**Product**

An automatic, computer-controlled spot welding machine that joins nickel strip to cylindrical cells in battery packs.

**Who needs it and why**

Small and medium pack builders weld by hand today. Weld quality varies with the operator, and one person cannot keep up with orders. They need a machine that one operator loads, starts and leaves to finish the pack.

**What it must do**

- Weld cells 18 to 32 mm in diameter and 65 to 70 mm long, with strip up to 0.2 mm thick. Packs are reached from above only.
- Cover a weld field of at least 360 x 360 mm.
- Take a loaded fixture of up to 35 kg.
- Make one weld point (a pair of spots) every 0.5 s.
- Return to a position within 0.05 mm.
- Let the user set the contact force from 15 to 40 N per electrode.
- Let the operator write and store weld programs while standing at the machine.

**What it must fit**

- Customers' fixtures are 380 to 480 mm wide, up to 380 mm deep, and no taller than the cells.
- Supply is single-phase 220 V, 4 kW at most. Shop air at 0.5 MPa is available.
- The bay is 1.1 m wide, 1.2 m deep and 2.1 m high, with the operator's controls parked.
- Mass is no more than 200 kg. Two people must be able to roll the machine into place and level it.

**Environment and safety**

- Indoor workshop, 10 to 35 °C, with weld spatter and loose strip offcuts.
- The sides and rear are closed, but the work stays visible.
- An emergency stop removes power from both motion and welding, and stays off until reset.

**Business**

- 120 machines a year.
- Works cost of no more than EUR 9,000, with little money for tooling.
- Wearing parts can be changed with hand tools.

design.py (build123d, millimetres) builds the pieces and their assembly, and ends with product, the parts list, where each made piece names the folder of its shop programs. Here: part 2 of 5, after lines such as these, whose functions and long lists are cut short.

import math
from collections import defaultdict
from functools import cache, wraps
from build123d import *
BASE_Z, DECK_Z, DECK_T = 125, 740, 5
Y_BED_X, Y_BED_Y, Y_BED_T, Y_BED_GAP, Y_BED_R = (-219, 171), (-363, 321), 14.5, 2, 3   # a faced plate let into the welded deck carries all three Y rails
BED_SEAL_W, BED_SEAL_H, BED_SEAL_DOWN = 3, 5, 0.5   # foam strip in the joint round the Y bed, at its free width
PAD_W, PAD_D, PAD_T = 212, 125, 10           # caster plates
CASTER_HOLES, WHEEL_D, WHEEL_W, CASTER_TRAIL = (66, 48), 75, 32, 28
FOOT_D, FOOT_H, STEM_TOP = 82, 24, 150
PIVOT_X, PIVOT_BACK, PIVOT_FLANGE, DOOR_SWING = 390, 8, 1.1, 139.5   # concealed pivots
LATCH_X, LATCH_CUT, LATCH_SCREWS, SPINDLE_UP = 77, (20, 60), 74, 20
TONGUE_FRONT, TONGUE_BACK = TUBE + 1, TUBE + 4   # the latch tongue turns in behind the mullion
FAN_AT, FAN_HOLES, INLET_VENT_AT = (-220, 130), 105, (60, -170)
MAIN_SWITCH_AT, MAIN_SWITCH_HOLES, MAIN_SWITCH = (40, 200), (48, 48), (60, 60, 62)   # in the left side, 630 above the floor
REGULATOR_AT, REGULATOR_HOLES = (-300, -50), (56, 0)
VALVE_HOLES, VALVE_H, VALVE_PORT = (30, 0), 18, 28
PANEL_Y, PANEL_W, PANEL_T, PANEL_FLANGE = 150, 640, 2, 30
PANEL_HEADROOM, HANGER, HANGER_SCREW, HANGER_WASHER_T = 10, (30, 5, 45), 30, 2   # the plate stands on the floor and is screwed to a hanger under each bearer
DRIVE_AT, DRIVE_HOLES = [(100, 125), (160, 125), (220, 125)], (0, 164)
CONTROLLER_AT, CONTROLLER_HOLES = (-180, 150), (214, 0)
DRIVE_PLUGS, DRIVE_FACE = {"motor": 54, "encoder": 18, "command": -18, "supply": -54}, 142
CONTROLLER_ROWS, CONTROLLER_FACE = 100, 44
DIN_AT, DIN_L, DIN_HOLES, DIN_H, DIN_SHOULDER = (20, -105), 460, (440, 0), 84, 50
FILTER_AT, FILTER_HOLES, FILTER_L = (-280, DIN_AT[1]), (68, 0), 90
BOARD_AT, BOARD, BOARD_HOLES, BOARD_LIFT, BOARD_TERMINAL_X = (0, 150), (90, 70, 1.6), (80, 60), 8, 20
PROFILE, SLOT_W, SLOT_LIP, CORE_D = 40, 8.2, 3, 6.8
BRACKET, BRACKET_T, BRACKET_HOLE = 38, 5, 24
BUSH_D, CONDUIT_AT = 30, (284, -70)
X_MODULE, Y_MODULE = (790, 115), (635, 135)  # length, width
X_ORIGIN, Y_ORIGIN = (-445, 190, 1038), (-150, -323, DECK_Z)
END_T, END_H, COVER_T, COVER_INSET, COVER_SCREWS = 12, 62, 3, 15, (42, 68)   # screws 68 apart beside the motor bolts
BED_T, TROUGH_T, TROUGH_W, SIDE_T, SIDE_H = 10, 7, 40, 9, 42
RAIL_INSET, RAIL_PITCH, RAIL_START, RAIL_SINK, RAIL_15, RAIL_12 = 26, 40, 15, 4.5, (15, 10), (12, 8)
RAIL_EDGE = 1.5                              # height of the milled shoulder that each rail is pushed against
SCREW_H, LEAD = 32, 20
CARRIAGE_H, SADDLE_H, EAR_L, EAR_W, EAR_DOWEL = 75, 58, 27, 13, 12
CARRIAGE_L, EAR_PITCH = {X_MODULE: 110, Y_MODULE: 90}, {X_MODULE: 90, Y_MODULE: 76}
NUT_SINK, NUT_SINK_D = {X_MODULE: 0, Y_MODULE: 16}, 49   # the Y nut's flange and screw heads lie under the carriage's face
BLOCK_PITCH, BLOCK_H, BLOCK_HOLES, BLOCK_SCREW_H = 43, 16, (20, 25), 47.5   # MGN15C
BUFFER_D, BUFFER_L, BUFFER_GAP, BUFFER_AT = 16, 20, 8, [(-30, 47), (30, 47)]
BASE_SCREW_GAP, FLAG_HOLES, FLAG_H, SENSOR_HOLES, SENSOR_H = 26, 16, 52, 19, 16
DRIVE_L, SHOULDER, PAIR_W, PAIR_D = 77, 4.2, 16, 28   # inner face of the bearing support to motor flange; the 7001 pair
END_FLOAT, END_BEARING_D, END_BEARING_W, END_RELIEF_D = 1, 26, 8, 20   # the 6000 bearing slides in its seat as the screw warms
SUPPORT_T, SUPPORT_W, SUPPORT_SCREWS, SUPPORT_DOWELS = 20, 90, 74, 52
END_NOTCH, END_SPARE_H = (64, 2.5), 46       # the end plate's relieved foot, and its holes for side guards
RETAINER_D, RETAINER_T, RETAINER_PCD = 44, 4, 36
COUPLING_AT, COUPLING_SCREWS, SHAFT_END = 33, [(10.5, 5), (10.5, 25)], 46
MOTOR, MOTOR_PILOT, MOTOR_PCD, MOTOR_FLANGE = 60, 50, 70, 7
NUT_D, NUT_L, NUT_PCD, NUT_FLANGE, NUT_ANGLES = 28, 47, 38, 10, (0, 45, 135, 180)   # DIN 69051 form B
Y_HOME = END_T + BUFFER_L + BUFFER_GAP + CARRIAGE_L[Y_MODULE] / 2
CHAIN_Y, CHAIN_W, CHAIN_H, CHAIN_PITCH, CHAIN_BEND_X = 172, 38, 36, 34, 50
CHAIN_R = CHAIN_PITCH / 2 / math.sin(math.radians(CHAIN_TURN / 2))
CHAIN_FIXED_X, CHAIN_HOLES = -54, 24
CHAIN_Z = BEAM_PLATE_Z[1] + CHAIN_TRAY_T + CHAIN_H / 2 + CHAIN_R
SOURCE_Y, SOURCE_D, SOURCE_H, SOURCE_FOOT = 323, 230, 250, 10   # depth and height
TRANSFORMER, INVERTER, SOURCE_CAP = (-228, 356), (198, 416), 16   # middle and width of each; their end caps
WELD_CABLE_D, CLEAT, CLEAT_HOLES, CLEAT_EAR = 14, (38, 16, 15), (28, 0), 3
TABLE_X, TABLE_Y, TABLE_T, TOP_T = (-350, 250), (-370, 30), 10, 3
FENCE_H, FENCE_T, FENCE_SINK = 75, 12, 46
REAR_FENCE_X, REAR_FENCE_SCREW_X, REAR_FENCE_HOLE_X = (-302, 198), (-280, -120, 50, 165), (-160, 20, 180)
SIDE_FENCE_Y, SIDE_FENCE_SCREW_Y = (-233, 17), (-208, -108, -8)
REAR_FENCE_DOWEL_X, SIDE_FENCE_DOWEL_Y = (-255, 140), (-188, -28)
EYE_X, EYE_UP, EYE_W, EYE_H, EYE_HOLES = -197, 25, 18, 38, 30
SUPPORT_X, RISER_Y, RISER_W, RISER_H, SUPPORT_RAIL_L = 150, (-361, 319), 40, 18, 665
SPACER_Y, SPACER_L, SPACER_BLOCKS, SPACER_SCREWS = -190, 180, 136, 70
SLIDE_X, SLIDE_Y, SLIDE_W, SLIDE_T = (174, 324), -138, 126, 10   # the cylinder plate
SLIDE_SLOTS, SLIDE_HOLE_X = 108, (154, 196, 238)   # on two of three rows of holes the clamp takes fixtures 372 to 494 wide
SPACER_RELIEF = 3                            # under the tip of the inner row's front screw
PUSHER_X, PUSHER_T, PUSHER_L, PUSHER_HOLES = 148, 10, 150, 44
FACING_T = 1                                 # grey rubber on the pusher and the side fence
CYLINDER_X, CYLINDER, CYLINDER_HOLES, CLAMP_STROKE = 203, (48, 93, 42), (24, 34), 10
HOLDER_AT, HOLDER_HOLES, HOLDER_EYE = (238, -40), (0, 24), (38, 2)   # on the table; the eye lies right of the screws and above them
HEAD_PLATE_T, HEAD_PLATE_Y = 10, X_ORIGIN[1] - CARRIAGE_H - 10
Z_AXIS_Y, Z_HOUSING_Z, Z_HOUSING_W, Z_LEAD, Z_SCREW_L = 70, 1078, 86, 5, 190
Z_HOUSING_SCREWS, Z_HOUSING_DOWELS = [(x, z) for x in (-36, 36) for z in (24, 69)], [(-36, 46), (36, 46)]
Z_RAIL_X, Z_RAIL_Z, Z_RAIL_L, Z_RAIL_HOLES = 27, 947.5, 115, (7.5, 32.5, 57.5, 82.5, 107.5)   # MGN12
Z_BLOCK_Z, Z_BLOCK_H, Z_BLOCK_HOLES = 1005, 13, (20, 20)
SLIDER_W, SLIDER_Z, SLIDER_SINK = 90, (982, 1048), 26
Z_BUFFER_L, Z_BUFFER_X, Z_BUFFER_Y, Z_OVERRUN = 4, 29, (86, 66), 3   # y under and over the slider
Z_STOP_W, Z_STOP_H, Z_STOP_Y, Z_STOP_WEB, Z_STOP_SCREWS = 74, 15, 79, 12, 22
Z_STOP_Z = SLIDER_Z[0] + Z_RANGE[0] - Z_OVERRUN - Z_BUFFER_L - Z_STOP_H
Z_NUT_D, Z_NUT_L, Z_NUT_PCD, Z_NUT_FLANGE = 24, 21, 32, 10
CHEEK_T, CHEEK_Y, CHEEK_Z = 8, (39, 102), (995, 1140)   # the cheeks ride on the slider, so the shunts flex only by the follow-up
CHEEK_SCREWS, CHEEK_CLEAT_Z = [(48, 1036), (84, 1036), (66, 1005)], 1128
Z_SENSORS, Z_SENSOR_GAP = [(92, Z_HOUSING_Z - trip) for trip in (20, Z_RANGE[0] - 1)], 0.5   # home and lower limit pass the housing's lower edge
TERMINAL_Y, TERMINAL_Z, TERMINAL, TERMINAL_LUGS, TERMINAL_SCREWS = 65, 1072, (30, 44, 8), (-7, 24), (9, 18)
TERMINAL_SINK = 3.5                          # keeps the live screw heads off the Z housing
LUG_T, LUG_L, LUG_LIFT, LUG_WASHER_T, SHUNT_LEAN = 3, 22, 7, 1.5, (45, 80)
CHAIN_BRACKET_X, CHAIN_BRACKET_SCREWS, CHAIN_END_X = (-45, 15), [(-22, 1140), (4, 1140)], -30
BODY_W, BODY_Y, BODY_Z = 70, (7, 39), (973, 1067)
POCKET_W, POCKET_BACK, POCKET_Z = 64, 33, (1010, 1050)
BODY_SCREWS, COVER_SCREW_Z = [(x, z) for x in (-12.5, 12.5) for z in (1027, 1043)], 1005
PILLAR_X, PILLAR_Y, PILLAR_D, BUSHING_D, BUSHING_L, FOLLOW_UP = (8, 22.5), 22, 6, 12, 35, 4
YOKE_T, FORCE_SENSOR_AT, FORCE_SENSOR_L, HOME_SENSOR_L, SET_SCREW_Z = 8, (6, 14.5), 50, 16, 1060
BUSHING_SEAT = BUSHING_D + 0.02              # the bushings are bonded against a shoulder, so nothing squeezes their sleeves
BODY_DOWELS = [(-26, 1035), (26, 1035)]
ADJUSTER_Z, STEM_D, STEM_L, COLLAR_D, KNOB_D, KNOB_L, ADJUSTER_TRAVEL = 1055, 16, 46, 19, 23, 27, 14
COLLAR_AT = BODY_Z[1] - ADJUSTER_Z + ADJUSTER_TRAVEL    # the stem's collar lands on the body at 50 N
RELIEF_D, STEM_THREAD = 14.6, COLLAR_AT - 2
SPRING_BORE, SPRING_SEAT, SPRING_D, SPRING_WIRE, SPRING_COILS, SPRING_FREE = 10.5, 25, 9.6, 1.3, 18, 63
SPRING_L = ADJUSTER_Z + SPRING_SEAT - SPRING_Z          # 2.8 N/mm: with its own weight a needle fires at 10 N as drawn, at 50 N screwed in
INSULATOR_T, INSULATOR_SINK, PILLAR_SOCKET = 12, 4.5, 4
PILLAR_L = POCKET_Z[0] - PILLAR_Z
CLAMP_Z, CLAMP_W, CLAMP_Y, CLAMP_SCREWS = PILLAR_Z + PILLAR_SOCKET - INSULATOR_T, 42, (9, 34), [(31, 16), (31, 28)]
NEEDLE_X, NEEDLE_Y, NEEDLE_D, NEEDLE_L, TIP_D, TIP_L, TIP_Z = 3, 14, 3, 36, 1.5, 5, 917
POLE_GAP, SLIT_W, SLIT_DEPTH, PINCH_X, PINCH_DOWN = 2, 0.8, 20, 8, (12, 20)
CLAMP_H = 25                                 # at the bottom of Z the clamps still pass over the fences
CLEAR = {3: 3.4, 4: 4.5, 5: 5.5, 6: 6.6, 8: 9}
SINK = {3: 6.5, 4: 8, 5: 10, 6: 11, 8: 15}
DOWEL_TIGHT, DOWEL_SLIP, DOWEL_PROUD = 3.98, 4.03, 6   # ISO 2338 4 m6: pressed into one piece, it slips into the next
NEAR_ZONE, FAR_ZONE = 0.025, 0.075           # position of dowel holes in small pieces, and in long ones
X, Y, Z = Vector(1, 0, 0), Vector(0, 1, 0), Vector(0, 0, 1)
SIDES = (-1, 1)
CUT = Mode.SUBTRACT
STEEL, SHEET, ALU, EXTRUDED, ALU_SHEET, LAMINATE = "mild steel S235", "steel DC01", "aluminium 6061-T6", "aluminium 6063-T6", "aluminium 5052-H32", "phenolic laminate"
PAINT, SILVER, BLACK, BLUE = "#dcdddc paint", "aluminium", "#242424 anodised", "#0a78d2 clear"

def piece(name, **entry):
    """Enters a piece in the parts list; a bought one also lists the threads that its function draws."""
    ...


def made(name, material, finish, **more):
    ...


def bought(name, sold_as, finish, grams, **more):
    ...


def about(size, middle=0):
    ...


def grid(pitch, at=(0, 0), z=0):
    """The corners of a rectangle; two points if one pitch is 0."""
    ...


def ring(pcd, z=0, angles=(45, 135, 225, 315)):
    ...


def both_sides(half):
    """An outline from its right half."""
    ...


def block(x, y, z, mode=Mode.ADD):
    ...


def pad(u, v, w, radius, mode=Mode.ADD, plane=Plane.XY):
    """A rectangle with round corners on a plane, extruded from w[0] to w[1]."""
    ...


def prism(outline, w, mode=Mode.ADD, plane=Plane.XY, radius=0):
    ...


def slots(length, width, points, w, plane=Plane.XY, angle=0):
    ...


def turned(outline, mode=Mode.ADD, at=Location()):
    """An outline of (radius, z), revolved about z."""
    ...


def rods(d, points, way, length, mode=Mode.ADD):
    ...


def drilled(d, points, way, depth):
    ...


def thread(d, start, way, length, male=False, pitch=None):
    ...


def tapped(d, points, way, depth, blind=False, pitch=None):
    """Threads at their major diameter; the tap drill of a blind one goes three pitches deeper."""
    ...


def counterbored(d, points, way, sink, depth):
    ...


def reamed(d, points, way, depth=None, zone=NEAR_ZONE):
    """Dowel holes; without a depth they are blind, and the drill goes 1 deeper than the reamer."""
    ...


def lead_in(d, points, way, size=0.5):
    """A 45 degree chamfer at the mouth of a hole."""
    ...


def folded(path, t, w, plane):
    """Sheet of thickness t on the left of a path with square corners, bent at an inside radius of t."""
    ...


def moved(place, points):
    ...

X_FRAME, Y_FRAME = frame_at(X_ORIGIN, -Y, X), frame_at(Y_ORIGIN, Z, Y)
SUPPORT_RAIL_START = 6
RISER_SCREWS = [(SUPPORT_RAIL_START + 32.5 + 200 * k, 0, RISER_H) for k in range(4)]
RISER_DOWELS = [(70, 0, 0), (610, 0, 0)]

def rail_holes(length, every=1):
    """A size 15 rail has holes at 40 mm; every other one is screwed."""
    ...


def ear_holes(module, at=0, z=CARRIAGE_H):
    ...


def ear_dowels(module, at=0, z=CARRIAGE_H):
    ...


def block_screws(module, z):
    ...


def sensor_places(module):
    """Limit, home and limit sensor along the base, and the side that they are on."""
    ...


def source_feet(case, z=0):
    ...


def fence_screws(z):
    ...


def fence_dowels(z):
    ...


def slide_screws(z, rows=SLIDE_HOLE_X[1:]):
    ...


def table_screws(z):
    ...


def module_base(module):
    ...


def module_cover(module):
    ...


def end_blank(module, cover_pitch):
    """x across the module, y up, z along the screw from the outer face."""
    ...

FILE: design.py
def end_plate(module):
    end_blank(module, COVER_SCREWS[0])
    pad(about(END_NOTCH[0]), (-15, END_NOTCH[1]), (0, END_T), 8, CUT)
    drilled(CLEAR[4], grid((module[1] - SIDE_T, 0), (0, END_SPARE_H)), Z, END_T)
    drilled(END_BEARING_D, [(0, SCREW_H, END_T)], -Z, END_BEARING_W)   # seat of the 6000 bearing
    drilled(END_RELIEF_D, [(0, SCREW_H, END_T)], -Z, 10.5)
    lead_in(END_BEARING_D, [(0, SCREW_H, END_T)], -Z)
    tapped(4, [(x, y, END_T) for x, y in BUFFER_AT], -Z, 7, blind=True)


def motor_plate(module):
    end_blank(module, COVER_SCREWS[1])
    drilled(MOTOR_PILOT, [(0, SCREW_H, 0)], Z, END_T)   # 60 mm servo flange
    lead_in(MOTOR_PILOT, [(0, SCREW_H, 0)], Z)
    tapped(5, moved(Pos(0, SCREW_H), ring(MOTOR_PCD)), Z, END_T)


def carriage(module):
    edge, seat, end = module[1] / 2, BED_T + BLOCK_H, CARRIAGE_L[module] / 2
    waist, wing, flange = edge - SIDE_T - 1, SIDE_H + 2, end - NUT_SINK[module]
    prism(both_sides([(14.5, 13), (14.5, seat), (waist, seat), (waist, wing), (edge, wing), (edge, SADDLE_H)]), (-end, end), plane=Plane.YZ)
    for sx in SIDES:
        for sy in SIDES:
            block((sx * end, sx * (end - EAR_L)), (sy * edge, sy * (edge - EAR_W)), (SADDLE_H, CARRIAGE_H))
    tapped(5, ear_holes(module), -Z, 10, blind=True)
    counterbored(3, block_screws(module, CARRIAGE_H), -Z, CARRIAGE_H - BLOCK_SCREW_H, CARRIAGE_H - seat)
    reamed(DOWEL_TIGHT, ear_dowels(module), -Z)
    if NUT_SINK[module]:
        drilled(NUT_SINK_D, [(end, 0, SCREW_H)], -X, NUT_SINK[module])
    drilled(18, [(end, 0, SCREW_H)], -X, 2 * end)
    drilled(NUT_D, [(flange, 0, SCREW_H)], -X, NUT_L + 2)
    lead_in(NUT_D, [(flange, 0, SCREW_H)], -X)
    tapped(5, [(flange, y, SCREW_H + z) for y, z, _ in ring(NUT_PCD, angles=NUT_ANGLES)], -X, 11.5, blind=True)
    side = sensor_places(module)[1]
    tapped(3, [(x, side * edge, FLAG_H) for x in about(FLAG_HOLES)], Y * -side, 6, blind=True)


@made("X module base", EXTRUDED, SILVER)
def make_x_module_base():
    with BuildPart() as p:
        module_base(X_MODULE)
    return p.part


@made("X module cover", ALU, SILVER)
def make_x_module_cover():
    with BuildPart() as p:
        module_cover(X_MODULE)
    return p.part


@made("X end plate", ALU, SILVER)
def make_x_end_plate():
    with BuildPart() as p:
        end_plate(X_MODULE)
    return p.part


@made("X motor plate", ALU, SILVER)
def make_x_motor_plate():
    with BuildPart() as p:
        motor_plate(X_MODULE)
    return p.part


@made("X carriage", ALU, SILVER)
def make_x_carriage():
    with BuildPart() as p:
        carriage(X_MODULE)
    return p.part


@made("Y module base", EXTRUDED, SILVER)
def make_y_module_base():
    with BuildPart() as p:
        module_base(Y_MODULE)
    return p.part


@made("Y module cover", ALU, SILVER)
def make_y_module_cover():
    with BuildPart() as p:
        module_cover(Y_MODULE)
    return p.part


@made("Y end plate", ALU, SILVER)
def make_y_end_plate():
    with BuildPart() as p:
        end_plate(Y_MODULE)
    return p.part


@made("Y motor plate", ALU, SILVER)
def make_y_motor_plate():
    with BuildPart() as p:
        motor_plate(Y_MODULE)
    return p.part


@made("Y carriage", ALU, SILVER)
def make_y_carriage():
    with BuildPart() as p:
        carriage(Y_MODULE)
    return p.part


@made("Bearing support", ALU, SILVER)
def make_bearing_support():
    """x across the module, y up, z toward the motor."""
    with BuildPart() as p:
        block(about(SUPPORT_W), (BED_T, END_H - 1), (0, SUPPORT_T))
        drilled(23, [(0, SCREW_H, 0)], Z, SUPPORT_T)
        drilled(PAIR_D, [(0, SCREW_H, SUPPORT_T)], -Z, SUPPORT_T - SHOULDER)
        lead_in(PAIR_D, [(0, SCREW_H, SUPPORT_T)], -Z)
        tapped(3, moved(Pos(0, SCREW_H), ring(RETAINER_PCD, SUPPORT_T)), -Z, 7, blind=True)
        tapped(4, [(x, y, 0) for x, y in BUFFER_AT], Z, 7, blind=True)
        counterbored(5, [(x, END_H - 1, SUPPORT_T / 2) for x in about(SUPPORT_SCREWS)], -Y, 10, END_H)
        reamed(DOWEL_SLIP, [(x, BED_T, SUPPORT_T / 2) for x in about(SUPPORT_DOWELS)], Y)
    return p.part


@made("Bearing retainer", "stainless steel 304", "stainless steel")
def make_bearing_retainer():
    with BuildPart() as p:
        rods(RETAINER_D, [(0, 0, 0)], Z, RETAINER_T)
        drilled(23, [(0, 0, 0)], Z, RETAINER_T)
        drilled(CLEAR[3], ring(RETAINER_PCD), Z, RETAINER_T)
    return p.part


@made("Sensor flag", "stainless steel 304", "stainless steel")
def make_sensor_flag():
    """y stands out from the carriage's side; z is the module's."""
    with BuildPart() as p:
        folded([(0, FLAG_H + 5), (0, SIDE_H + 2), (10, SIDE_H + 2), (10, SENSOR_H + 8)], 1, about(26), Plane.YZ)
        drilled(CLEAR[3], [(x, 0, FLAG_H) for x in about(FLAG_HOLES)], Y, 1)
    return p.part


# ================================================================ Table

@made("Riser", ALU, SILVER)
def make_riser():
    with BuildPart() as p:
        block((0, RISER_Y[1] - RISER_Y[0]), about(RISER_W), (0, RISER_H))
        block((0, RISER_Y[1] - RISER_Y[0]), (RAIL_15[0] / 2, RISER_W / 2), (RISER_H, RISER_H + RAIL_EDGE))   # the rail's shoulder
        reamed(DOWEL_SLIP, RISER_DOWELS, Z, RISER_H, FAR_ZONE)
        counterbored(5, RISER_SCREWS, -Z, 8, RISER_H)
        tapped(3, [(SUPPORT_RAIL_START + x, 0, RISER_H) for x in rail_holes(SUPPORT_RAIL_L, 2)], -Z, 7.5, blind=True)
    return p.part


@made("Table spacer", ALU, BLACK)
def make_table_spacer():
    height = CARRIAGE_H - RISER_H - BLOCK_H
    with BuildPart() as p:
        block(about(SPACER_L), about(RISER_W), (0, height))
        counterbored(3, [point for x in about(SPACER_BLOCKS) for point in grid(BLOCK_HOLES, (x, 0), height)], -Z, height - 21.5, height)
        tapped(5, grid((SPACER_SCREWS, 0), z=height), -Z, 10, blind=True)
        drilled(SINK[3], [(SLIDE_Y - SLIDE_SLOTS / 2 - SPACER_Y, SUPPORT_X - SLIDE_HOLE_X[0], height)], -Z, SPACER_RELIEF)
    return p.part


@made("Table plate", ALU, SILVER)
def make_table_plate():
    with BuildPart() as p:
        pad(TABLE_X, TABLE_Y, (0, TABLE_T), 3)
        counterbored(5, table_screws(TABLE_T), -Z, 5.5, TABLE_T)
        reamed(DOWEL_SLIP, [(x, y, 0) for x, y, _ in moved(Y_FRAME, ear_dowels(Y_MODULE, Y_HOME))], Z, TABLE_T, FAR_ZONE)
        reamed(DOWEL_TIGHT, fence_dowels(0), Z, TABLE_T, FAR_ZONE)
        tapped(4, sum(fence_screws(0), grid(HOLDER_HOLES, HOLDER_AT)), Z, TABLE_T)
        tapped(5, slide_screws(0, SLIDE_HOLE_X), Z, TABLE_T)
    return p.part


@made("Table top", LAMINATE, "#62b596 plastic")
def make_table_top():   # green phenolic laminate
    with BuildPart() as p:
        pad(TABLE_X, TABLE_Y, (0, TOP_T), 3)
        drilled(6.5, sum(fence_screws(0), grid(HOLDER_HOLES, HOLDER_AT)) + fence_dowels(0) + slide_screws(0, SLIDE_HOLE_X), Z, TOP_T)
    return p.part


@made("Rear fence", ALU, SILVER)
def make_rear_fence():
    """x to the right, y up, z toward the operator."""
    with BuildPart() as p:
        block(REAR_FENCE_X, (0, FENCE_H), (0, FENCE_T))
        pad(about(EYE_W, EYE_X), about(EYE_H, EYE_UP), (0, FENCE_T), 3.5, CUT)
        counterbored(4, [(x, FENCE_H, FENCE_T / 2) for x in REAR_FENCE_SCREW_X], -Y, FENCE_SINK, FENCE_H)
        reamed(DOWEL_SLIP, [(x, 0, FENCE_T / 2) for x in REAR_FENCE_DOWEL_X], Y, zone=FAR_ZONE)
        tapped(6, [(x, EYE_UP, 0) for x in REAR_FENCE_HOLE_X], Z, FENCE_T)   # for the packing strips of small fixtures
        tapped(3, grid((EYE_HOLES, 0), (EYE_X, EYE_UP)), Z, 7, blind=True)
    return p.part


@made("Side fence", ALU, SILVER)
def make_side_fence():
    with BuildPart() as p:
        block((0, FENCE_T), SIDE_FENCE_Y, (0, FENCE_H))
        counterbored(4, [(FENCE_T / 2, y, FENCE_H) for y in SIDE_FENCE_SCREW_Y], -Z, FENCE_SINK, FENCE_H)
        reamed(DOWEL_SLIP, [(FENCE_T / 2, y, 0) for y in SIDE_FENCE_DOWEL_Y], Z, zone=FAR_ZONE)
    return p.part


@made("Fence facing", "rubber NBR", "#b4b8b4 rubber")
def make_fence_facing():
    with BuildPart() as p:
        pad((SIDE_FENCE_Y[0] + 1, SIDE_FENCE_Y[1] - 1), (1, FENCE_H - 1), (0, FACING_T), 2)
    return p.part


@made("Pusher facing", "rubber NBR", "#b4b8b4 rubber")
def make_pusher_facing():
    with BuildPart() as p:
        pad(about(PUSHER_L - 2), (2, FENCE_H - 1), (0, FACING_T), 2)
        drilled(SINK[5], grid((PUSHER_HOLES, 0), (0, SLIDE_T + CYLINDER[2] / 2)), Z, FACING_T)
    return p.part


@made("Pusher fence", ALU, SILVER)
def make_pusher_fence():
    """It clears the table by 1 mm."""
    with BuildPart() as p:
        block((0, PUSHER_T), about(PUSHER_L), (1, 1 + FENCE_H))
        counterbored(5, [(0, y, SLIDE_T + CYLINDER[2] / 2) for y in about(PUSHER_HOLES)], X, 5.5, PUSHER_T)
    return p.part


@made("Cylinder plate", ALU, SILVER)
def make_cylinder_plate():
    """Its slots set the clamp to the fixture's width."""
    with BuildPart() as p:
        pad(SLIDE_X, about(SLIDE_W), (0, SLIDE_T), 2)
        slots(124, 6, [(sum(SLIDE_X) / 2, y) for y in about(SLIDE_SLOTS)], (0, SLIDE_T))
        tapped(4, grid(CYLINDER_HOLES, (CYLINDER_X, 0)), Z, SLIDE_T)
    return p.part


# ================================================================ Z drive and welding head

@made("Head plate", ALU, BLACK)
def make_head_plate():
    """x to the right, y up from the X screw, z toward the operator."""
    level, t, edge = X_ORIGIN[2], HEAD_PLATE_T, Z_HOUSING_W / 2
    with BuildPart() as p:
        prism(both_sides([(Z_STOP_W / 2, Z_STOP_Z - level), (53, -62), (53, 62), (edge, Z_HOUSING_Z + DRIVE_L - level)]), (-t, 0))
        pad(about(2 * Z_RAIL_X - RAIL_12[0]), (Z_RAIL_Z - level, Z_RAIL_Z + Z_RAIL_L - level), (0, RAIL_EDGE), 2)   # both rails lie against this land
        reamed(DOWEL_SLIP, ear_dowels(X_MODULE, z=0), -Z, t)
        reamed(DOWEL_TIGHT, [(x, Z_HOUSING_Z + z - level, 0) for x, z in Z_HOUSING_DOWELS], -Z, t)
        counterbored(5, ear_holes(X_MODULE, z=0), -Z, 5.5, t)
        tapped(5, [(x, Z_HOUSING_Z + z - level, 0) for x, z in Z_HOUSING_SCREWS] + grid((Z_STOP_SCREWS, 0), (0, Z_STOP_Z + Z_STOP_H / 2 - level)), -Z, t)
        tapped(3, [(s * Z_RAIL_X, Z_RAIL_Z + z - level, 0) for s in SIDES for z in Z_RAIL_HOLES], -Z, t)
        tapped(4, [(x, z - level, 0) for x, z in CHAIN_BRACKET_SCREWS], -Z, t)
    return p.part


@made("Z housing", ALU, BLACK)
def make_z_housing():
    """Carries the Z screw's bearings, the coupling and the motor; the screw lies on z."""
    front, back, edge = -MOTOR / 2, HEAD_PLATE_Y - Z_AXIS_Y, Z_HOUSING_W / 2
    with BuildPart() as p:
        block((-edge, edge), (front, back), (0, DRIVE_L))
        drilled(23, [(0, 0, 0)], Z, SHOULDER)
        drilled(PAIR_D, [(0, 0, SHOULDER)], Z, PAIR_W)
        drilled(MOTOR_PILOT, [(0, 0, SUPPORT_T)], Z, DRIVE_L)   # 60 mm servo flange
        lead_in(MOTOR_PILOT, [(0, 0, DRIVE_L)], -Z)
        lead_in(PAIR_D, [(0, 0, SUPPORT_T)], -Z)
        tapped(5, ring(MOTOR_PCD, DRIVE_L), -Z, 10.5, blind=True)
        drilled(CLEAR[3], ring(RETAINER_PCD), Z, SUPPORT_T - 7)   # the retainer's holes are tapped from below
        tapped(3, ring(RETAINER_PCD, SUPPORT_T), -Z, 7)
        counterbored(5, [(x, front, z) for x, z in Z_HOUSING_SCREWS], Y, 24, back - front)
        drilled(7, [(-edge, y, COUPLING_AT + z) for y, z in COUPLING_SCREWS], X, edge)   # key holes to the coupling
        reamed(DOWEL_SLIP, [(x, back, z) for x, z in Z_HOUSING_DOWELS], -Y)
    return p.part


@made("Z slider", ALU, BLACK)
def make_z_slider():
    front, back, low = BODY_Y[1] - Z_AXIS_Y, HEAD_PLATE_Y - Z_BLOCK_H - Z_AXIS_Y, SLIDER_Z[0]
    with BuildPart() as p:
        block(about(SLIDER_W), (front, back), (0, SLIDER_Z[1] - low))
        drilled(18, [(0, 0, 0)], Z, SLIDER_Z[1] - low)
        drilled(Z_NUT_D, [(0, 0, 0)], Z, Z_NUT_L + 2)
        lead_in(Z_NUT_D, [(0, 0, 0)], Z)
        tapped(4, ring(Z_NUT_PCD), Z, 9.5, blind=True)
        counterbored(3, [(x, front, z - low) for s in SIDES for x, z, _ in grid(Z_BLOCK_HOLES, (s * Z_RAIL_X, Z_BLOCK_Z))], Y, SLIDER_SINK, back - front)
        tapped(4, [(x, front, z - low) for x, z in BODY_SCREWS], Y, 7.5, blind=True)
        reamed(DOWEL_TIGHT, [(x, front, z - low) for x, z in BODY_DOWELS], Y)
        tapped(4, grid((2 * Z_BUFFER_X, 0), (0, Z_BUFFER_Y[1] - Z_AXIS_Y), SLIDER_Z[1] - low), -Z, 7, blind=True)
        for s in SIDES:
            tapped(4, [(s * SLIDER_W / 2, y - Z_AXIS_Y, z - low) for y, z in CHEEK_SCREWS], X * -s, 9.5, blind=True)
    return p.part


@made("Z stop", ALU, BLACK)
def make_z_stop():
    """Its horns carry the buffers that catch the slider while blocks and nut are still on their tracks; the nut passes between them."""
    back = HEAD_PLATE_Y - Z_STOP_Y
    with BuildPart() as p:
        block(about(Z_STOP_W), (0, back), (0, Z_STOP_H))
        pad(about(44), (-back, back - Z_STOP_WEB), (0, Z_STOP_H), 5.5, CUT)
        drilled(CLEAR[5], grid((Z_STOP_SCREWS, 0), (0, back), Z_STOP_H / 2), -Y, Z_STOP_WEB)
        tapped(4, grid((2 * Z_BUFFER_X, 0), (0, Z_BUFFER_Y[0] - Z_STOP_Y), Z_STOP_H), -Z, 7, blind=True)
    return p.part


def cheek(s):
    """x is the machine's y, y is up from the terminal's middle."""
    pad(CHEEK_Y, [z - TERMINAL_Z for z in CHEEK_Z], about(CHEEK_T), 3)
    drilled(CLEAR[4], [(y, z - TERMINAL_Z, CHEEK_T / 2) for y, z in CHEEK_SCREWS], -Z, CHEEK_T)
    counterbored(4, grid((0, TERMINAL_SCREWS[1]), (TERMINAL_Y + TERMINAL_SCREWS[0], 0), -s * CHEEK_T / 2), Z * s, TERMINAL_SINK, CHEEK_T)
    tapped(4, grid(CLEAT_HOLES, (TERMINAL_Y + TERMINAL_LUGS[0], CHEEK_CLEAT_Z - TERMINAL_Z), CHEEK_T / 2), -Z, CHEEK_T)


@made("Right cheek", LAMINATE, "black plastic")
def make_right_cheek():
    with BuildPart() as p:
        cheek(1)
    return p.part


@made("Left cheek", LAMINATE, "black plastic")
def make_left_cheek():
    with BuildPart() as p:
        cheek(-1)
        tapped(5, [(y, z - TERMINAL_Z, CHEEK_T / 2) for y, z in Z_SENSORS], -Z, CHEEK_T, pitch=0.5)   # home and limit sensor
    return p.part


@made("Terminal bar", "copper", "nickel")
def make_terminal_bar():
    w, h, t = TERMINAL
    with BuildPart() as p:
        block(about(w), about(h), about(t))
        tapped(6, grid((0, TERMINAL_LUGS[1]), (TERMINAL_LUGS[0], 0), t / 2), -Z, t)
        tapped(4, grid((0, TERMINAL_SCREWS[1]), (TERMINAL_SCREWS[0], 0), t / 2), -Z, t)
    return p.part


@made("Chain bracket", ALU_SHEET, SILVER)
def make_chain_bracket():
    """The origin lies on the head plate's back, level with the chain's top."""
    back, top = HEAD_PLATE_Y + HEAD_PLATE_T, CHAIN_Z + CHAIN_R + CHAIN_H / 2
    with BuildPart() as p:
        folded([(2, 1128 - top), (2, 0), (CHAIN_Y + CHAIN_W / 2 - back, 0)], 2, CHAIN_BRACKET_X, Plane.YZ)
        drilled(CLEAR[4], [(x, 0, z - top) for x, z in CHAIN_BRACKET_SCREWS], Y, 2)
        drilled(CLEAR[4], grid((0, CHAIN_HOLES), (CHAIN_END_X, CHAIN_Y - back)), Z, 2)
    return p.part


@made("Head body", ALU, BLACK, threads=[])
def make_head_body():
    low, height = BODY_Z[0], BODY_Z[1] - BODY_Z[0]
    floor, ceiling = (z - low for z in POCKET_Z)
    bushings = [(s * x, PILLAR_Y, 0) for s in SIDES for x in PILLAR_X]
    with BuildPart() as p:
        prism(both_sides([(BODY_W / 2 - 1.5, BODY_Y[0]), (BODY_W / 2, BODY_Y[0] + 1.5), (BODY_W / 2, BODY_Y[1])]), (0, height))
        pad(about(POCKET_W), (floor, ceiling), (-POCKET_BACK, 0), 3.5, CUT, Plane.XZ)
        drilled(BUSHING_SEAT, bushings, Z, BUSHING_L)
        drilled(PILLAR_D + 2, bushings, Z, floor + 1)
        lead_in(BUSHING_SEAT, bushings, Z)
        tapped(STEM_D, [(s * PILLAR_X[1], PILLAR_Y, height) for s in SIDES], -Z, height - ceiling + 1, pitch=1)
        tapped(5, [(s * FORCE_SENSOR_AT[0], FORCE_SENSOR_AT[1], height) for s in SIDES], -Z, height - ceiling, pitch=0.5)
        drilled(4.2, [(s * PILLAR_X[0], PILLAR_Y, height) for s in SIDES], -Z, height - ceiling)   # key holes to the yokes' screws
        drilled(CLEAR[4], [(x, POCKET_BACK, z - low) for x, z in BODY_SCREWS], Y, BODY_Y[1] - POCKET_BACK)
        tapped(3, [(0, BODY_Y[0], COVER_SCREW_Z - low)], Y, 6, blind=True)
        reamed(DOWEL_SLIP, [(x, POCKET_BACK, z - low) for x, z in BODY_DOWELS], Y, BODY_Y[1] - POCKET_BACK)
        for s in SIDES:
            tapped(4, [(s * BODY_W / 2, PILLAR_Y, SET_SCREW_Z - low)], X * -s, 6)
    return p.part


@made("Head cover", SHEET, "#1e1e1e paint")
def make_head_cover():
    edge = BODY_W / 2 + 0.2
    with BuildPart() as p:
        folded([(edge, 10), (edge, 0), (-edge, 0), (-edge, 10)], 1, (0, BODY_Z[1] - BODY_Z[0]), Plane.XY)
        drilled(CLEAR[3], [(0, 0, COVER_SCREW_Z - BODY_Z[0])], -Y, 1)
    return p.part


@made("Pillar", "hardened shaft steel", "steel")
def make_pillar():
    with BuildPart() as p:
        rods(PILLAR_D, [(0, 0, 0)], Z, PILLAR_L)
        chamfer(p.edges().filter_by(GeomType.CIRCLE), 0.3)
        tapped(3, [(0, 0, 0)], Z, 6, blind=True)
        tapped(3, [(0, 0, PILLAR_L)], -Z, 6, blind=True)
    return p.part


@made("Yoke", STEEL, "zinc steel")
def make_yoke():   # joins two pillars, seats the spring, is the lower stop and the sensor's target
    """The origin lies midway between its pillars."""
    with BuildPart() as p:
        block(about(26), (-10, 6), (0, YOKE_T))
        drilled(CLEAR[3], grid((PILLAR_X[1] - PILLAR_X[0], 0)), Z, YOKE_T)
    return p.part


@made("Electrode spring", "spring steel", "steel")
def make_electrode_spring():
    with BuildPart() as p:
        rods(SPRING_D, [(0, 0, 0)], Z, SPRING_L)
        drilled(SPRING_D - 2 * SPRING_WIRE, [(0, 0, 0)], Z, SPRING_L)
    return p.part


@made("Force adjuster", ALU, SILVER, threads=[])
def make_force_adjuster():
    """M16 x 1 on the stem; the knob is knurled."""
    stem, knob, top = STEM_D / 2, KNOB_D / 2, STEM_L + KNOB_L
    with BuildPart() as p:
        turned([(0, 0), (stem - 0.8, 0), (stem, 0.8), (stem, STEM_THREAD), (RELIEF_D / 2, STEM_THREAD), (RELIEF_D / 2, COLLAR_AT), (COLLAR_D / 2, COLLAR_AT), (COLLAR_D / 2, STEM_L),
                (knob - 0.8, STEM_L), (knob, STEM_L + 0.8), (knob, top - 0.8), (knob - 0.8, top), (0, top)])
        drilled(SPRING_BORE, [(0, 0, 0)], Z, SPRING_SEAT)
        thread(STEM_D, (0, 0, 0), Z, STEM_THREAD, male=True, pitch=1)
    return p.part


@made("Clamp insulator", LAMINATE, "black plastic")
def make_clamp_insulator():
    """The origin lies under the head's middle, in line with the pillars."""
    with BuildPart() as p:
        block((2, 38), about(24), (0, INSULATOR_T))
        counterbored(3, [(x, 0, 0) for x in PILLAR_X], Z, INSULATOR_SINK, INSULATOR_T)
        drilled(PILLAR_D + 0.1, [(x, 0, INSULATOR_T) for x in PILLAR_X], -Z, PILLAR_SOCKET)
        tapped(4, [(x, y - PILLAR_Y, 0) for x, y in CLAMP_SCREWS], Z, INSULATOR_T)
    return p.part


def needle_clamp():
    """The right one. Two screws draw the slit shut on the needle."""
    front, back = CLAMP_Y
    throat = (17, -12)
    with BuildSketch(Plane.XZ.offset(-back)) as outline:
        Polygon((POLE_GAP / 2, -9), (POLE_GAP / 2, -CLAMP_H), (11, -CLAMP_H), throat, (CLAMP_W, -12), (CLAMP_W, 0), (13, 0), align=None)
        fillet(outline.vertices().sort_by_distance(throat)[0], 12)
    extrude(outline.sketch, back - front, dir=-Y)
    drilled(NEEDLE_D, [(NEEDLE_X, NEEDLE_Y, 0)], -Z, CLAMP_H)
    block((0, SLIT_DEPTH), about(SLIT_W, NEEDLE_Y), (-CLAMP_H, 0), CUT)
    drilled(CLEAR[3], [(PINCH_X, front, -z) for z in PINCH_DOWN], Y, NEEDLE_Y - front)
    tapped(3, [(PINCH_X, NEEDLE_Y, -z) for z in PINCH_DOWN], Y, 8, blind=True)
    drilled(CLEAR[4], [(x, y, 0) for x, y in CLAMP_SCREWS], -Z, 12)
    tapped(6, [(CLAMP_W, PILLAR_Y, -6)], -X, 9, blind=True)


@made("Right needle clamp", "copper", "nickel")
def make_right_needle_clamp():
    with BuildPart() as p:
        needle_clamp()
    return p.part


@made("Left needle clamp", "copper", "nickel")
def make_left_needle_clamp():
    with BuildPart() as p:
        needle_clamp()
        mirror(about=Plane.YZ, mode=Mode.REPLACE)
    return p.part


@bought("Needle", "spot welding electrode 3 x 36 with 1.5 tip, alumina-strengthened copper C15760", "copper", 2)
def make_needle():
    """A wearing part that keeps its hardness to 900 C."""
    with BuildPart() as p:
        turned([(0, 0), (TIP_D / 2, 0), (TIP_D / 2, TIP_L - 1), (NEEDLE_D / 2, TIP_L), (NEEDLE_D / 2, NEEDLE_L), (0, NEEDLE_L)])
    return p.part


# ================================================================ Bought: fasteners

SCREW_KINDS = {"Cap screw": "ISO4762", "Button screw": "ISO7380", "Black screw": "ISO7380"}
CAP_HEAD = {3: (5.5, 2.5), 4: (7, 3), 5: (8.5, 4), 6: (10, 5), 8: (13, 6)}       # head, key
BUTTON_HEAD = {3: (5.7, 2), 4: (7.6, 2.5), 5: (9.5, 3), 6: (10.5, 4), 8: (14, 5)}


def hexagon(flats, z, mode=Mode.ADD):
    prism([p[:2] for p in ring(flats / math.cos(math.pi / 6), angles=range(0, 360, 60))], z, mode)


@cache
def make_screw(standard, d, length):
    r = d / 2
    shank = [(0, -length), (r - 0.1 * d, -length), (r, 0.1 * d - length)]
    with BuildPart() as p:
        if standard == "ISO4762":
            (head, key), top = CAP_HEAD[d], d
            turned([*shank, (r, 0), (head / 2, 0), (head / 2, 0.9 * d), (0.45 * head, top), (0, top)])
        else:
            (head, key), top = BUTTON_HEAD[d], 0.55 * d
            turned([*shank, (r, 0), (head / 2, 0), (head / 2, 0.15 * top), (0.45 * head, 0.4 * top), (0.22 * head, top), (0, top)])
        hexagon(key, (top - 0.4 * d, top), CUT)
    return p.part


@piece("Tapping screw", bought="TAPPING 4.2x9.5")
def make_tapping_screw():
    with BuildPart() as p:
        turned([(0, -9.5), (0.4, -9.5), (2.1, -6.1), (2.1, 0), (4, 0), (4, 2), (2.6, 3.5), (0, 3.5)])
        block(about(4), about(1), (1.6, 3.5), CUT)
        block(about(1), about(4), (1.6, 3.5), CUT)
    return p.part


def sleeve(bore, outside, z):
    turned([(bore / 2, z[0]), (outside / 2, z[0]), (outside / 2, z[1]), (bore / 2, z[1])])


@piece("Foot nut", bought="ISO4032 M16")
def make_foot_nut():
    with BuildPart() as p:
        hexagon(24, (0, 14.8))
        tapped(16, [(0, 0, 0)], Z, 14.8)
    return p.part


@piece("Nut M4", bought="ISO4032 M4")
def make_nut_m4():
    with BuildPart() as p:
        hexagon(7, (0, 3.2))
        tapped(4, [(0, 0, 0)], Z, 3.2)
    return p.part


@piece("Tray stud", bought="STUD M4x12")
def make_tray_stud():
    with BuildPart() as p:
        rods(4, [(0, 0, 0)], Z, 12)
    return p.part


@piece("Earth stud", bought="STUD M4x8")
def make_earth_stud():
    with BuildPart() as p:
        rods(4, [(0, 0, 0)], Z, 8)
    return p.part


@piece("Door washer", bought="NYLON M4")
def make_door_washer():   # carries the door, and is changed to set its height
    with BuildPart() as p:
        sleeve(4.3, 9, (0, 0.8))
    return p.part


@piece("Washer", bought="ISO7089 M5")
def make_washer():
    with BuildPart() as p:
        sleeve(5.3, 10, (0, 1))
    return p.part


@bought("Toothed washer", "toothed lock washer DIN 6798 A 4.3", "zinc steel", 0.12)
def make_toothed_washer():
    with BuildPart() as p:
        sleeve(4.3, 8, (0, 0.5))
        with PolarLocations(4, 10):
            Box(2, 0.5, 2, mode=CUT)
    return p.part


@bought("Lug washer", "conical spring washer DIN 6796, 6.4 x 14", "zinc steel", 1.4)
def make_lug_washer():   # drawn pressed flat
    with BuildPart() as p:
        sleeve(6.4, 14, (0, LUG_WASHER_T))
    return p.part

@bought("Wide washer", "thick washer DIN 7349, 5.3 x 15 x 2", "zinc steel", 2.4)
def make_wide_washer():
    with BuildPart() as p:
        sleeve(5.3, 15, (0, HANGER_WASHER_T))
    return p.part


@bought("Window washer", "wide nylon washer 5.3 x 15 x 1.2", "white plastic", 0.2, material="PA6")
def make_window_washer():
    with BuildPart() as p:
        sleeve(5.3, 15, (0, 1.2))
    return p.part


@piece("Clinch nut", bought="CLINCH M5")
def make_clinch_nut():
    with BuildPart() as p:
        turned([(2.5, -0.9), (3.2, -0.9), (3.2, 0), (4.35, 0), (4.35, 2), (2.5, 2)])
    return p.part


@piece("Clinch nut M4", bought="CLINCH M4")
def make_clinch_nut_m4():
    with BuildPart() as p:
        turned([(2, -0.9), (2.7, -0.9), (2.7, 0), (3.95, 0), (3.95, 2), (2, 2)])
    return p.part


@piece("Standoff", bought="STANDOFF M3x10")
def make_standoff():
    with BuildPart() as p:
        sleeve(3, 4.2, (0, PANEL_T + BOARD_LIFT))
    return p.part


@piece("Dowel", bought="ISO2338 4x12")
def make_dowel():
    with BuildPart() as p:
        rods(4, [(0, 0, 0)], Z, 12)
        chamfer(p.edges().filter_by(GeomType.CIRCLE), 0.4)
    return p.part


@piece("Fence dowel", bought="ISO2338 4x16")
def make_fence_dowel():
    with BuildPart() as p:
        rods(4, [(0, 0, 0)], Z, 16)
        chamfer(p.edges().filter_by(GeomType.CIRCLE), 0.4)
    return p.part


def slot_nut(d):
    """For the 8 mm slot, which runs along x; z = 0 is the profile's face."""
    prism(both_sides([(6, -9), (8, -7), (8, -SLOT_LIP), (3.9, -SLOT_LIP), (3.9, -0.5)]), about(16), plane=Plane.YZ)
    tapped(d, [(0, 0, -0.5)], -Z, 8.5)


@bought("Slot nut M4", "T-slot nut M4, slot 8", "zinc steel", 12)
def make_slot_nut_m4():
    with BuildPart() as p:
        slot_nut(4)
    return p.part


@bought("Slot nut M5", "T-slot nut M5, slot 8", "zinc steel", 12)
def make_slot_nut_m5():
    with BuildPart() as p:
        slot_nut(5)
    return p.part


@bought("Slot nut M6", "T-slot nut M6, slot 8", "zinc steel", 12)
def make_slot_nut_m6():
    with BuildPart() as p:
        slot_nut(6)
    return p.part


@bought("Slot nut M8", "T-slot nut M8, slot 8", "zinc steel", 11)
def make_slot_nut_m8():
    with BuildPart() as p:
        slot_nut(8)
    return p.part


@bought("Corner bracket", "die-cast corner bracket for 40 mm slot profile", SILVER, 35)
def make_corner_bracket():
    with BuildPart() as p:
        prism([(0, 0), (BRACKET, 0), (BRACKET, BRACKET_T), (BRACKET_T, BRACKET), (0, BRACKET)], about(30))
        block((BRACKET_T, BRACKET), (BRACKET_T, BRACKET), about(24), CUT)
        drilled(CLEAR[6], [(BRACKET_HOLE, 0, 0)], Y, BRACKET_T)
        drilled(CLEAR[6], [(0, BRACKET_HOLE, 0)], X, BRACKET_T)
    return p.part


@bought("Post cap", "end cap for 40 x 40 slot profile", "#c8c8c4 plastic", 6, material="PA6")
def make_post_cap():
    with BuildPart() as p:
        pad(about(PROFILE), about(PROFILE), (0, 3), 2)
        rods(CORE_D + 0.08, [(0, 0, 0)], -Z, 8)
    return p.part


# ================================================================ Bought: cabinet fittings

CASTER, FOOT, LATCH = "plate swivel caster, 75 x 32 polyurethane wheel, 100 kg", "levelling foot M16 x 125, 80 mm pad", "flush swing-handle cam latch with key lock"
CASTER_H = BASE_Z - PAD_T


@bought("Caster fork", CASTER, "#3c4042 paint", 380, material="steel DC01")
def make_caster_fork():
    axle = (-CASTER_TRAIL, WHEEL_D / 2)
    with BuildPart() as p:
        pad(about(82), about(64), (CASTER_H - 3, CASTER_H), 6)
        turned([(0, CASTER_H - 19), (26, CASTER_H - 19), (28, CASTER_H - 14), (28, CASTER_H - 8), (24, CASTER_H - 3), (0, CASTER_H - 3)])
        prism([(-30, CASTER_H - 17), (axle[0] - 12, axle[1] - 11), (axle[0] + 9, axle[1] - 11), (26, CASTER_H - 36), (26, CASTER_H - 17)], about(46), plane=Plane.YZ, radius=6)
        block(about(40), (-60, 40), (0, CASTER_H - 22), CUT)
        rods(10, [(-23, *axle)], X, 46)
        for s in SIDES:
            prism([(axle[0] + y, axle[1] + z) for y, z, _ in ring(15, angles=range(0, 360, 60))], about(4.5, s * 25.25), plane=Plane.YZ)   # axle bolt and nut
        drilled(7, grid(CASTER_HOLES, z=CASTER_H), -Z, 3)
    return p.part


@bought("Caster wheel", CASTER, "#96281f plastic", 190)
def make_caster_wheel():
    rim, half = WHEEL_D / 2, WHEEL_W / 2
    with BuildPart() as p:
        turned([(5, -20), (10, -20), (10, -9), (25, -9), (27, -half), (rim, -half), (rim, half), (27, half), (25, 9), (10, 9), (10, 20), (5, 20)])
        fillet(p.edges().filter_by(GeomType.CIRCLE).sort_by(SortBy.RADIUS)[-2:], 9)
    return p.part


@bought("Foot pad", FOOT, "black plastic", 90, material="PA6")
def make_foot_pad():
    with BuildPart() as p:
        turned([(0, 0), (FOOT_D / 2, 0), (FOOT_D / 2, 9), (FOOT_D / 2 - 4, 13), (18, FOOT_H), (7, FOOT_H), (7, 10), (0, 10)])
    return p.part


@bought("Foot stem", FOOT, "zinc steel", 220)
def make_foot_stem():
    with BuildPart() as p:
        turned([(0, 10), (7, 10), (7, FOOT_H), (8, FOOT_H), (8, STEM_TOP), (0, STEM_TOP)])
        hexagon(22, (FOOT_H, FOOT_H + 10))
        thread(16, (0, 0, STEM_TOP), -Z, STEM_TOP - FOOT_H - 10, male=True)
    return p.part


@bought("Pivot bush", "flanged sintered bronze bush 4 x 6 x 5", "bronze", 1, material="sintered bronze")
def make_pivot_bush():   # bears a door that is pushed on against the leg
    with BuildPart() as p:
        turned([(2.05, -4), (2.7, -4), (3.02, -3.6), (3.02, 0), (5, 0), (5, PIVOT_FLANGE), (2.05, PIVOT_FLANGE)])
    return p.part


@bought("Pivot screw", "socket screw M5 with a 4 x 7 plain pilot, thread lock", "steel", 3)
def make_pivot_screw():
    with BuildPart() as p:
        turned([(0, -10), (1.6, -10), (2, -9.6), (2, -3), (2.5, -3), (2.5, 0), (4.25, 0), (4.25, 5), (0, 5)])
        hexagon(4, (2.5, 5), CUT)
        thread(5, (0, 0, 0), -Z, 3, male=True)
    return p.part


@bought("Latch body", LATCH, "#6f7375 paint", 70, material="zinc")
def make_latch_body():
    with BuildPart() as p:
        pad(about(27), (-42, 43), (0, 5), 2)
        rods(24, [(0, -40, 0)], Z, 5)
        prism([(39.5, 5), (43, 2), (43, 5)], about(27), CUT, Plane.YZ)
        pad(about(LATCH_CUT[0] - 0.6), about(LATCH_CUT[1] - 0.6), (-18, 0), 2)
        slots(82, 19, [(0, -8)], (4.5, 5), angle=90)
        drilled(10.1, [(0, SPINDLE_UP, 5)], -Z, 23)
        tapped(3, grid((0, LATCH_SCREWS)), Z, 4.5)
    return p.part


@bought("Latch handle", LATCH, "#8b8f91 paint", 45, material="zinc")
def make_latch_handle():
    with BuildPart() as p:
        pad(about(16), (-47, 31), (5.1, 8), 7.9)
        chamfer(p.edges().group_by(Axis.Z)[-1], 1.5)
        rods(10, [(0, SPINDLE_UP, 5.1)], -Z, 5.1 + TONGUE_FRONT)
        rods(14, [(0, SPINDLE_UP, -18.1)], -Z, 2)
        block(about(7), about(7, SPINDLE_UP), (-TONGUE_BACK, -TONGUE_FRONT))
        tapped(5, [(0, SPINDLE_UP, -TONGUE_BACK)], Z, 10)
    return p.part


@bought("Latch tongue", LATCH, "zinc steel", 30)
def make_latch_tongue():
    with BuildPart() as p:
        pad((-9, LATCH_X - 8), about(18), (0, 3), 6)
        block(about(7), about(7), (0, 3), CUT)
    return p.part


def gland(d, bore, flats, height):
    """A fitting whose thread points to -z through a wall."""
    hexagon(flats, (0, 5))
    turned([(0, -12), (d / 2, -12), (d / 2, 1), (flats / 2 - 0.5, 1), (flats / 2 - 0.5, height - 3), (flats / 2 - 3, height), (0, height)])
    drilled(bore, [(0, 0, -12)], Z, height + 12)
    thread(d, (0, 0, 0), -Z, 12, male=True, pitch=1.5)


@bought("Mains gland", "cable gland M20 with strain relief", "black plastic", 12)
def make_mains_gland():
    with BuildPart() as p:
        gland(20, 11, 24, 24)
    return p.part


@bought("Conduit gland", "M20 fitting for 13 mm flexible conduit", "black plastic", 12)
def make_conduit_gland():
    with BuildPart() as p:
        gland(20, 14, 24, 10)
    return p.part


@bought("Bed seal", "closed-cell silicone foam sealing strip 3 x 5, UL 94 V-0, cut to length", "#dcdddc rubber", 16, material="foam")
def make_bed_seal():
    """Squeezed by a third between deck and Y bed, it keeps spatter and strip offcuts out of the electrics below."""
    with BuildPart() as p:
        for side, mode in ((BED_SEAL_W / 2, Mode.ADD), (-BED_SEAL_W / 2, CUT)):
            out = Y_BED_GAP / 2 + side
            pad(*[(low - out, high + out) for low, high in (Y_BED_X, Y_BED_Y)], (-BED_SEAL_H, 0), Y_BED_R + side, mode)
    return p.part


@bought("Gland nut", "lock nut M20 x 1.5", "black plastic", 3)
def make_gland_nut():
    with BuildPart() as p:
        hexagon(26, (0, 6))
        tapped(20, [(0, 0, 0)], Z, 6, pitch=1.5)
    return p.part


@bought("Air gland", "cable gland M20 with an insert for two tubes and two leads", "black plastic", 12)
def make_air_gland():
    with BuildPart() as p:
        gland(20, 14, 24, 16)
    return p.part


@bought("Cable bush", "nylon snap-in cable bush for a 30 mm hole", "black plastic", 2, material="PA6")
def make_cable_bush():
    with BuildPart() as p:
        turned([(14, -1.5), (16, -1.5), (16, 0), (BUSH_D / 2, 0), (BUSH_D / 2, DECK_T + 0.2), (BUSH_D / 2 + 0.4, DECK_T + 0.2), (14.6, DECK_T + 2.5), (14, DECK_T + 2.5)])
        for across, along in ((17, 40), (40, 17)):
            block(about(across), about(along), (DECK_T, DECK_T + 2.5), CUT)   # leaves four barbs
    return p.part


# ================================================================ Bought: electrics and air

def cased(size, holes):
    """A case on a foot plate with two fixing holes."""
    pad(about(max(size[0], holes[0] + 12)), about(max(size[1], holes[1] + 12)), (0, 2), 2)
    pad(about(size[0]), about(size[1]), (2, size[2]), 2)
    drilled(CLEAR[4], grid(holes), Z, 2)


@bought("Servo drive", "AC servo drive 220 V 400 W, 2.8 A, 8.4 A peak, with dynamic brake and plugs", "dark grey plastic", 850)
def make_servo_drive():
    with BuildPart() as p:
        cased((42, 150, 130), DRIVE_HOLES)
        for y in DRIVE_PLUGS.values():
            block(about(16), about(24, y), (130, DRIVE_FACE))
        for k in range(8):
            block((17, 21), about(150), about(4, 16 + 9 * k), CUT)
    return p.part


@bought("Motion controller", "4-axis motion controller 24 V 10 W, Ethernet, USB and RS-485, 24 inputs, 16 outputs", "#2f3a46 paint", 700)
def make_motion_controller():
    with BuildPart() as p:
        cased((200, 130, 32), CONTROLLER_HOLES)
        for y in about(CONTROLLER_ROWS):
            block(about(184), about(14, y), (32, CONTROLLER_FACE))
    return p.part


@bought("Mains filter", "mains filter 250 V 20 A with shrouded terminals", "nickel", 350)
def make_mains_filter():
    with BuildPart() as p:
        cased((54, FILTER_L, 40), FILTER_HOLES)
    return p.part


@bought("Earth lug", "earth ring terminal M4, 2.5 mm2", "tin", 2, material="copper")
def make_earth_lug():
    with BuildPart() as p:
        pad(about(9), (-16, 4.5), (0, 1), 3)
        block(about(5), (-16, -7), (1, 5))
        drilled(4.3, [(0, 0, 0)], Z, 1)
    return p.part


@bought("Device rail", "top-hat rail EN 60715, 35 x 7.5 x 460", "zinc steel", 140)
def make_device_rail():
    with BuildPart() as p:
        prism(both_sides([(13.5, 0), (13.5, 6.5), (17.5, 6.5), (17.5, 7.5), (12.5, 7.5), (12.5, 1)]), about(DIN_L), plane=Plane.YZ)
        drilled(CLEAR[4], grid(DIN_HOLES), Z, 1)
    return p.part


def rail_device(width, height, nose, poles):
    """A case with a clip for the EN 60715 rail, and a row of terminal screws on each shoulder."""
    prism(both_sides([(height / 2, 4), (height / 2, DIN_SHOULDER), (22.5, DIN_SHOULDER), (22.5, nose)]), about(width), plane=Plane.YZ)
    prism(both_sides([(15.5, 4), (15.5, 6.5), (17.5, 6.5), (17.5, 7.5)]), about(width), CUT, Plane.YZ)
    drilled(4, [(width * ((k + 0.5) / poles - 0.5), y, DIN_SHOULDER) for k in range(poles) for y in about(height - 12)], -Z, 4)


@bought("Breaker", "two-pole circuit breaker C20, 230 V, with rail clip", "white plastic", 220)
def make_breaker():
    with BuildPart() as p:
        rail_device(36, DIN_H, 74, 2)
        block(about(30), (2, 10), (74, 84))
    return p.part


@bought("Control breaker", "circuit breaker C10, one pole and neutral, 230 V, with rail clip", "white plastic", 115)
def make_control_breaker():
    with BuildPart() as p:
        rail_device(18, DIN_H, 74, 2)
        block(about(14), (2, 10), (74, 84))
    return p.part


@bought("Contactor", "contactor 230 V 18 A, 24 V coil, mirror contact, with rail clip", "dark grey plastic", 480)
def make_contactor():
    with BuildPart() as p:
        rail_device(45, DIN_H, 95, 4)
    return p.part


@bought("Weld contactor", "contactor 230 V 25 A, 24 V coil, mirror contact, with rail clip", "dark grey plastic", 530)
def make_weld_contactor():
    with BuildPart() as p:
        rail_device(45, DIN_H, 101, 4)
    return p.part


@bought("Shared contactor", "four-pole contactor 230 V 25 A, 24 V coil, mirror contact, with rail clip", "dark grey plastic", 530)
def make_shared_contactor():   # in series with both other contactors, two poles in each branch
    with BuildPart() as p:
        rail_device(45, DIN_H, 101, 4)
    return p.part


@bought("Safety relay", "two-channel emergency stop safety relay 24 V, monitored manual reset, 2 instant safety contacts, 1 that opens 0.5 s later and 1 signal contact, with rail clip", "yellow plastic", 190)
def make_safety_relay():
    with BuildPart() as p:
        rail_device(22.5, DIN_H, 115, 4)
    return p.part


@bought("Power supply", "power supply 230 V to 24 V 10 A 240 W, with rail clip", SILVER, 1000)
def make_power_supply():
    with BuildPart() as p:
        rail_device(63, DIN_H, 114, 4)
    return p.part


@bought("Earth terminals", "10 earth terminals 4 mm2, each with rail clip", "#8fbf26 plastic", 200)
def make_earth_terminals():
    with BuildPart() as p:
        rail_device(62, DIN_H, DIN_SHOULDER + 3, 10)
    return p.part


@bought("Mains terminals", "6 feed-through terminals 4 mm2, bridged as L and N, with partition and end plates, each with rail clip", "grey plastic", 70)
def make_mains_terminals():
    with BuildPart() as p:
        rail_device(40, DIN_H, DIN_SHOULDER + 3, 6)
    return p.part


@bought("Control terminals", "4 fuse terminals with fuses 5 x 20 T 2 A, bridged as 24 V, and 4 feed-through terminals 2.5 mm2, bridged as 0 V, with end plates, each with rail clip", "#2a62b8 plastic", 100)
def make_control_terminals():
    with BuildPart() as p:
        rail_device(47, DIN_H, DIN_SHOULDER + 3, 8)
    return p.part


ISOLATOR = "main switch-disconnector 230 V 32 A, two poles and earth terminal, shrouded, with padlockable handle"


@bought("Main switch", ISOLATOR, "dark grey plastic", 150)
def make_main_switch():
    with BuildPart() as p:
        pad(about(MAIN_SWITCH[0]), about(MAIN_SWITCH[1]), (0, MAIN_SWITCH[2]), 3)
        block(about(6), about(6), (0, 14), CUT)
        tapped(4, grid(MAIN_SWITCH_HOLES), Z, 10)
    return p.part


@bought("Main switch handle", ISOLATOR, "#c0281e plastic", 50)
def make_main_switch_handle():
    with BuildPart() as p:
        pad(about(66), about(66), (-3, 0), 4)
        rods(52, [(0, 0, -3)], -Z, 12)
        pad(about(14), about(50), (-33, -15), 5)
        drilled(8, [(-7, 15, -23)], X, 14)   # for the padlock
        block(about(6), about(6), (0, 14))
        drilled(CLEAR[4], grid(MAIN_SWITCH_HOLES), -Z, 3)
    return p.part


def solenoid_valve(outlets):
    """The supply comes from below; the coil lies on the left."""
    pad(about(56), about(28), (0, VALVE_H), 2)
    pad((-70, -28), about(22), (0, 20), 2)
    drilled(CLEAR[4], grid(VALVE_HOLES), Z, VALVE_H)
    rods(10, [(x, 14, VALVE_H / 2) for x in outlets], Y, VALVE_PORT - 14)
    rods(12, [(0, -14, VALVE_H / 2)], -Y, VALVE_PORT - 14)


@bought("Clamp valve", "5/2 solenoid valve 24 V 3 W, with push-in fittings and silencers", SILVER, 130)
def make_clamp_valve():
    with BuildPart() as p:
        solenoid_valve(about(14))
    return p.part


@bought("Dump valve", "3/2 solenoid valve 24 V 3 W, venting when off, with push-in fittings and silencer", SILVER, 120)
def make_dump_valve():
    with BuildPart() as p:
        solenoid_valve([0])
    return p.part


@bought("Air regulator", "filter regulator 0.05 to 0.9 MPa with gauge, bracket and push-in fittings", "dark grey plastic", 260)
def make_air_regulator():
    with BuildPart() as p:
        cased((40, 36, 46), REGULATOR_HOLES)
        rods(28, [(0, 18, 26)], Y, 32)
        rods(32, [(0, -18, 26)], -Y, 55)
        rods(36, [(0, 0, 46)], Z, 18)
        rods(12, [(-24, 0, 26)], X, 48)
    return p.part


@bought("Cabinet fan", "fan 120 x 25, 24 V 4 W, with inner finger guard", "black plastic", 160)
def make_cabinet_fan():
    with BuildPart() as p:
        pad(about(120), about(120), (0, 25), 6)
        drilled(114, [(0, 0, 0)], Z, 25)
        rods(42, [(0, 0, 3)], Z, 22)
        with PolarLocations(38, 7):
            with Locations(Location((0, 0, 12), (35, 0, 0))):
                Box(36, 24, 1.2)
        for d in (58, 76, 94):
            sleeve(d, d + 4, (23, 25))
        block(about(116), about(4), (23, 25))
        block(about(4), about(116), (23, 25))
        drilled(CLEAR[4], grid((FAN_HOLES, FAN_HOLES)), Z, 25)
    return p.part


def source_case(case, vent_x, vent_side=-1):
    """A sheet case on four feet, with a field of vents in one side; screws stand on both sides of the seam of each end cap."""
    width, front = case[1], -SOURCE_D / 2
    screws = [(s * (width / 2 - inset), front - 2, z) for s in SIDES for inset in about(16, SOURCE_CAP) for z in (39, 230)]
    pad(about(SOURCE_D), (SOURCE_FOOT, SOURCE_FOOT + SOURCE_H), about(width), 4, plane=Plane.YZ)
    for x in about(width - 2 * SOURCE_CAP):
        block(about(1, x), (front, front + 1), (SOURCE_FOOT, SOURCE_FOOT + SOURCE_H), CUT)
    rods(26, source_feet(case), Z, SOURCE_FOOT)
    tapped(6, [foot for foot in source_feet(case) if foot[1] > 0], Z, 12)
    slots(18, 4, [(vent_x + 22 * i, 58 + 9 * k + 4.5 * (i % 2)) for i in (-1, 0, 1) for k in range(16)], about(8, vent_side * front), Plane.XZ)
    rods(8, screws, Y, 2)
    drilled(3, screws, Y, 1.5)


@bought("Welding inverter", "DC inverter spot welding supply 220 V 4 kW, 5000 A, with current monitor, RS-485 port and fan", "#b4bcbe paint", 10000)
def make_welding_inverter():
    with BuildPart() as p:
        source_case(INVERTER, 104)
    return p.part
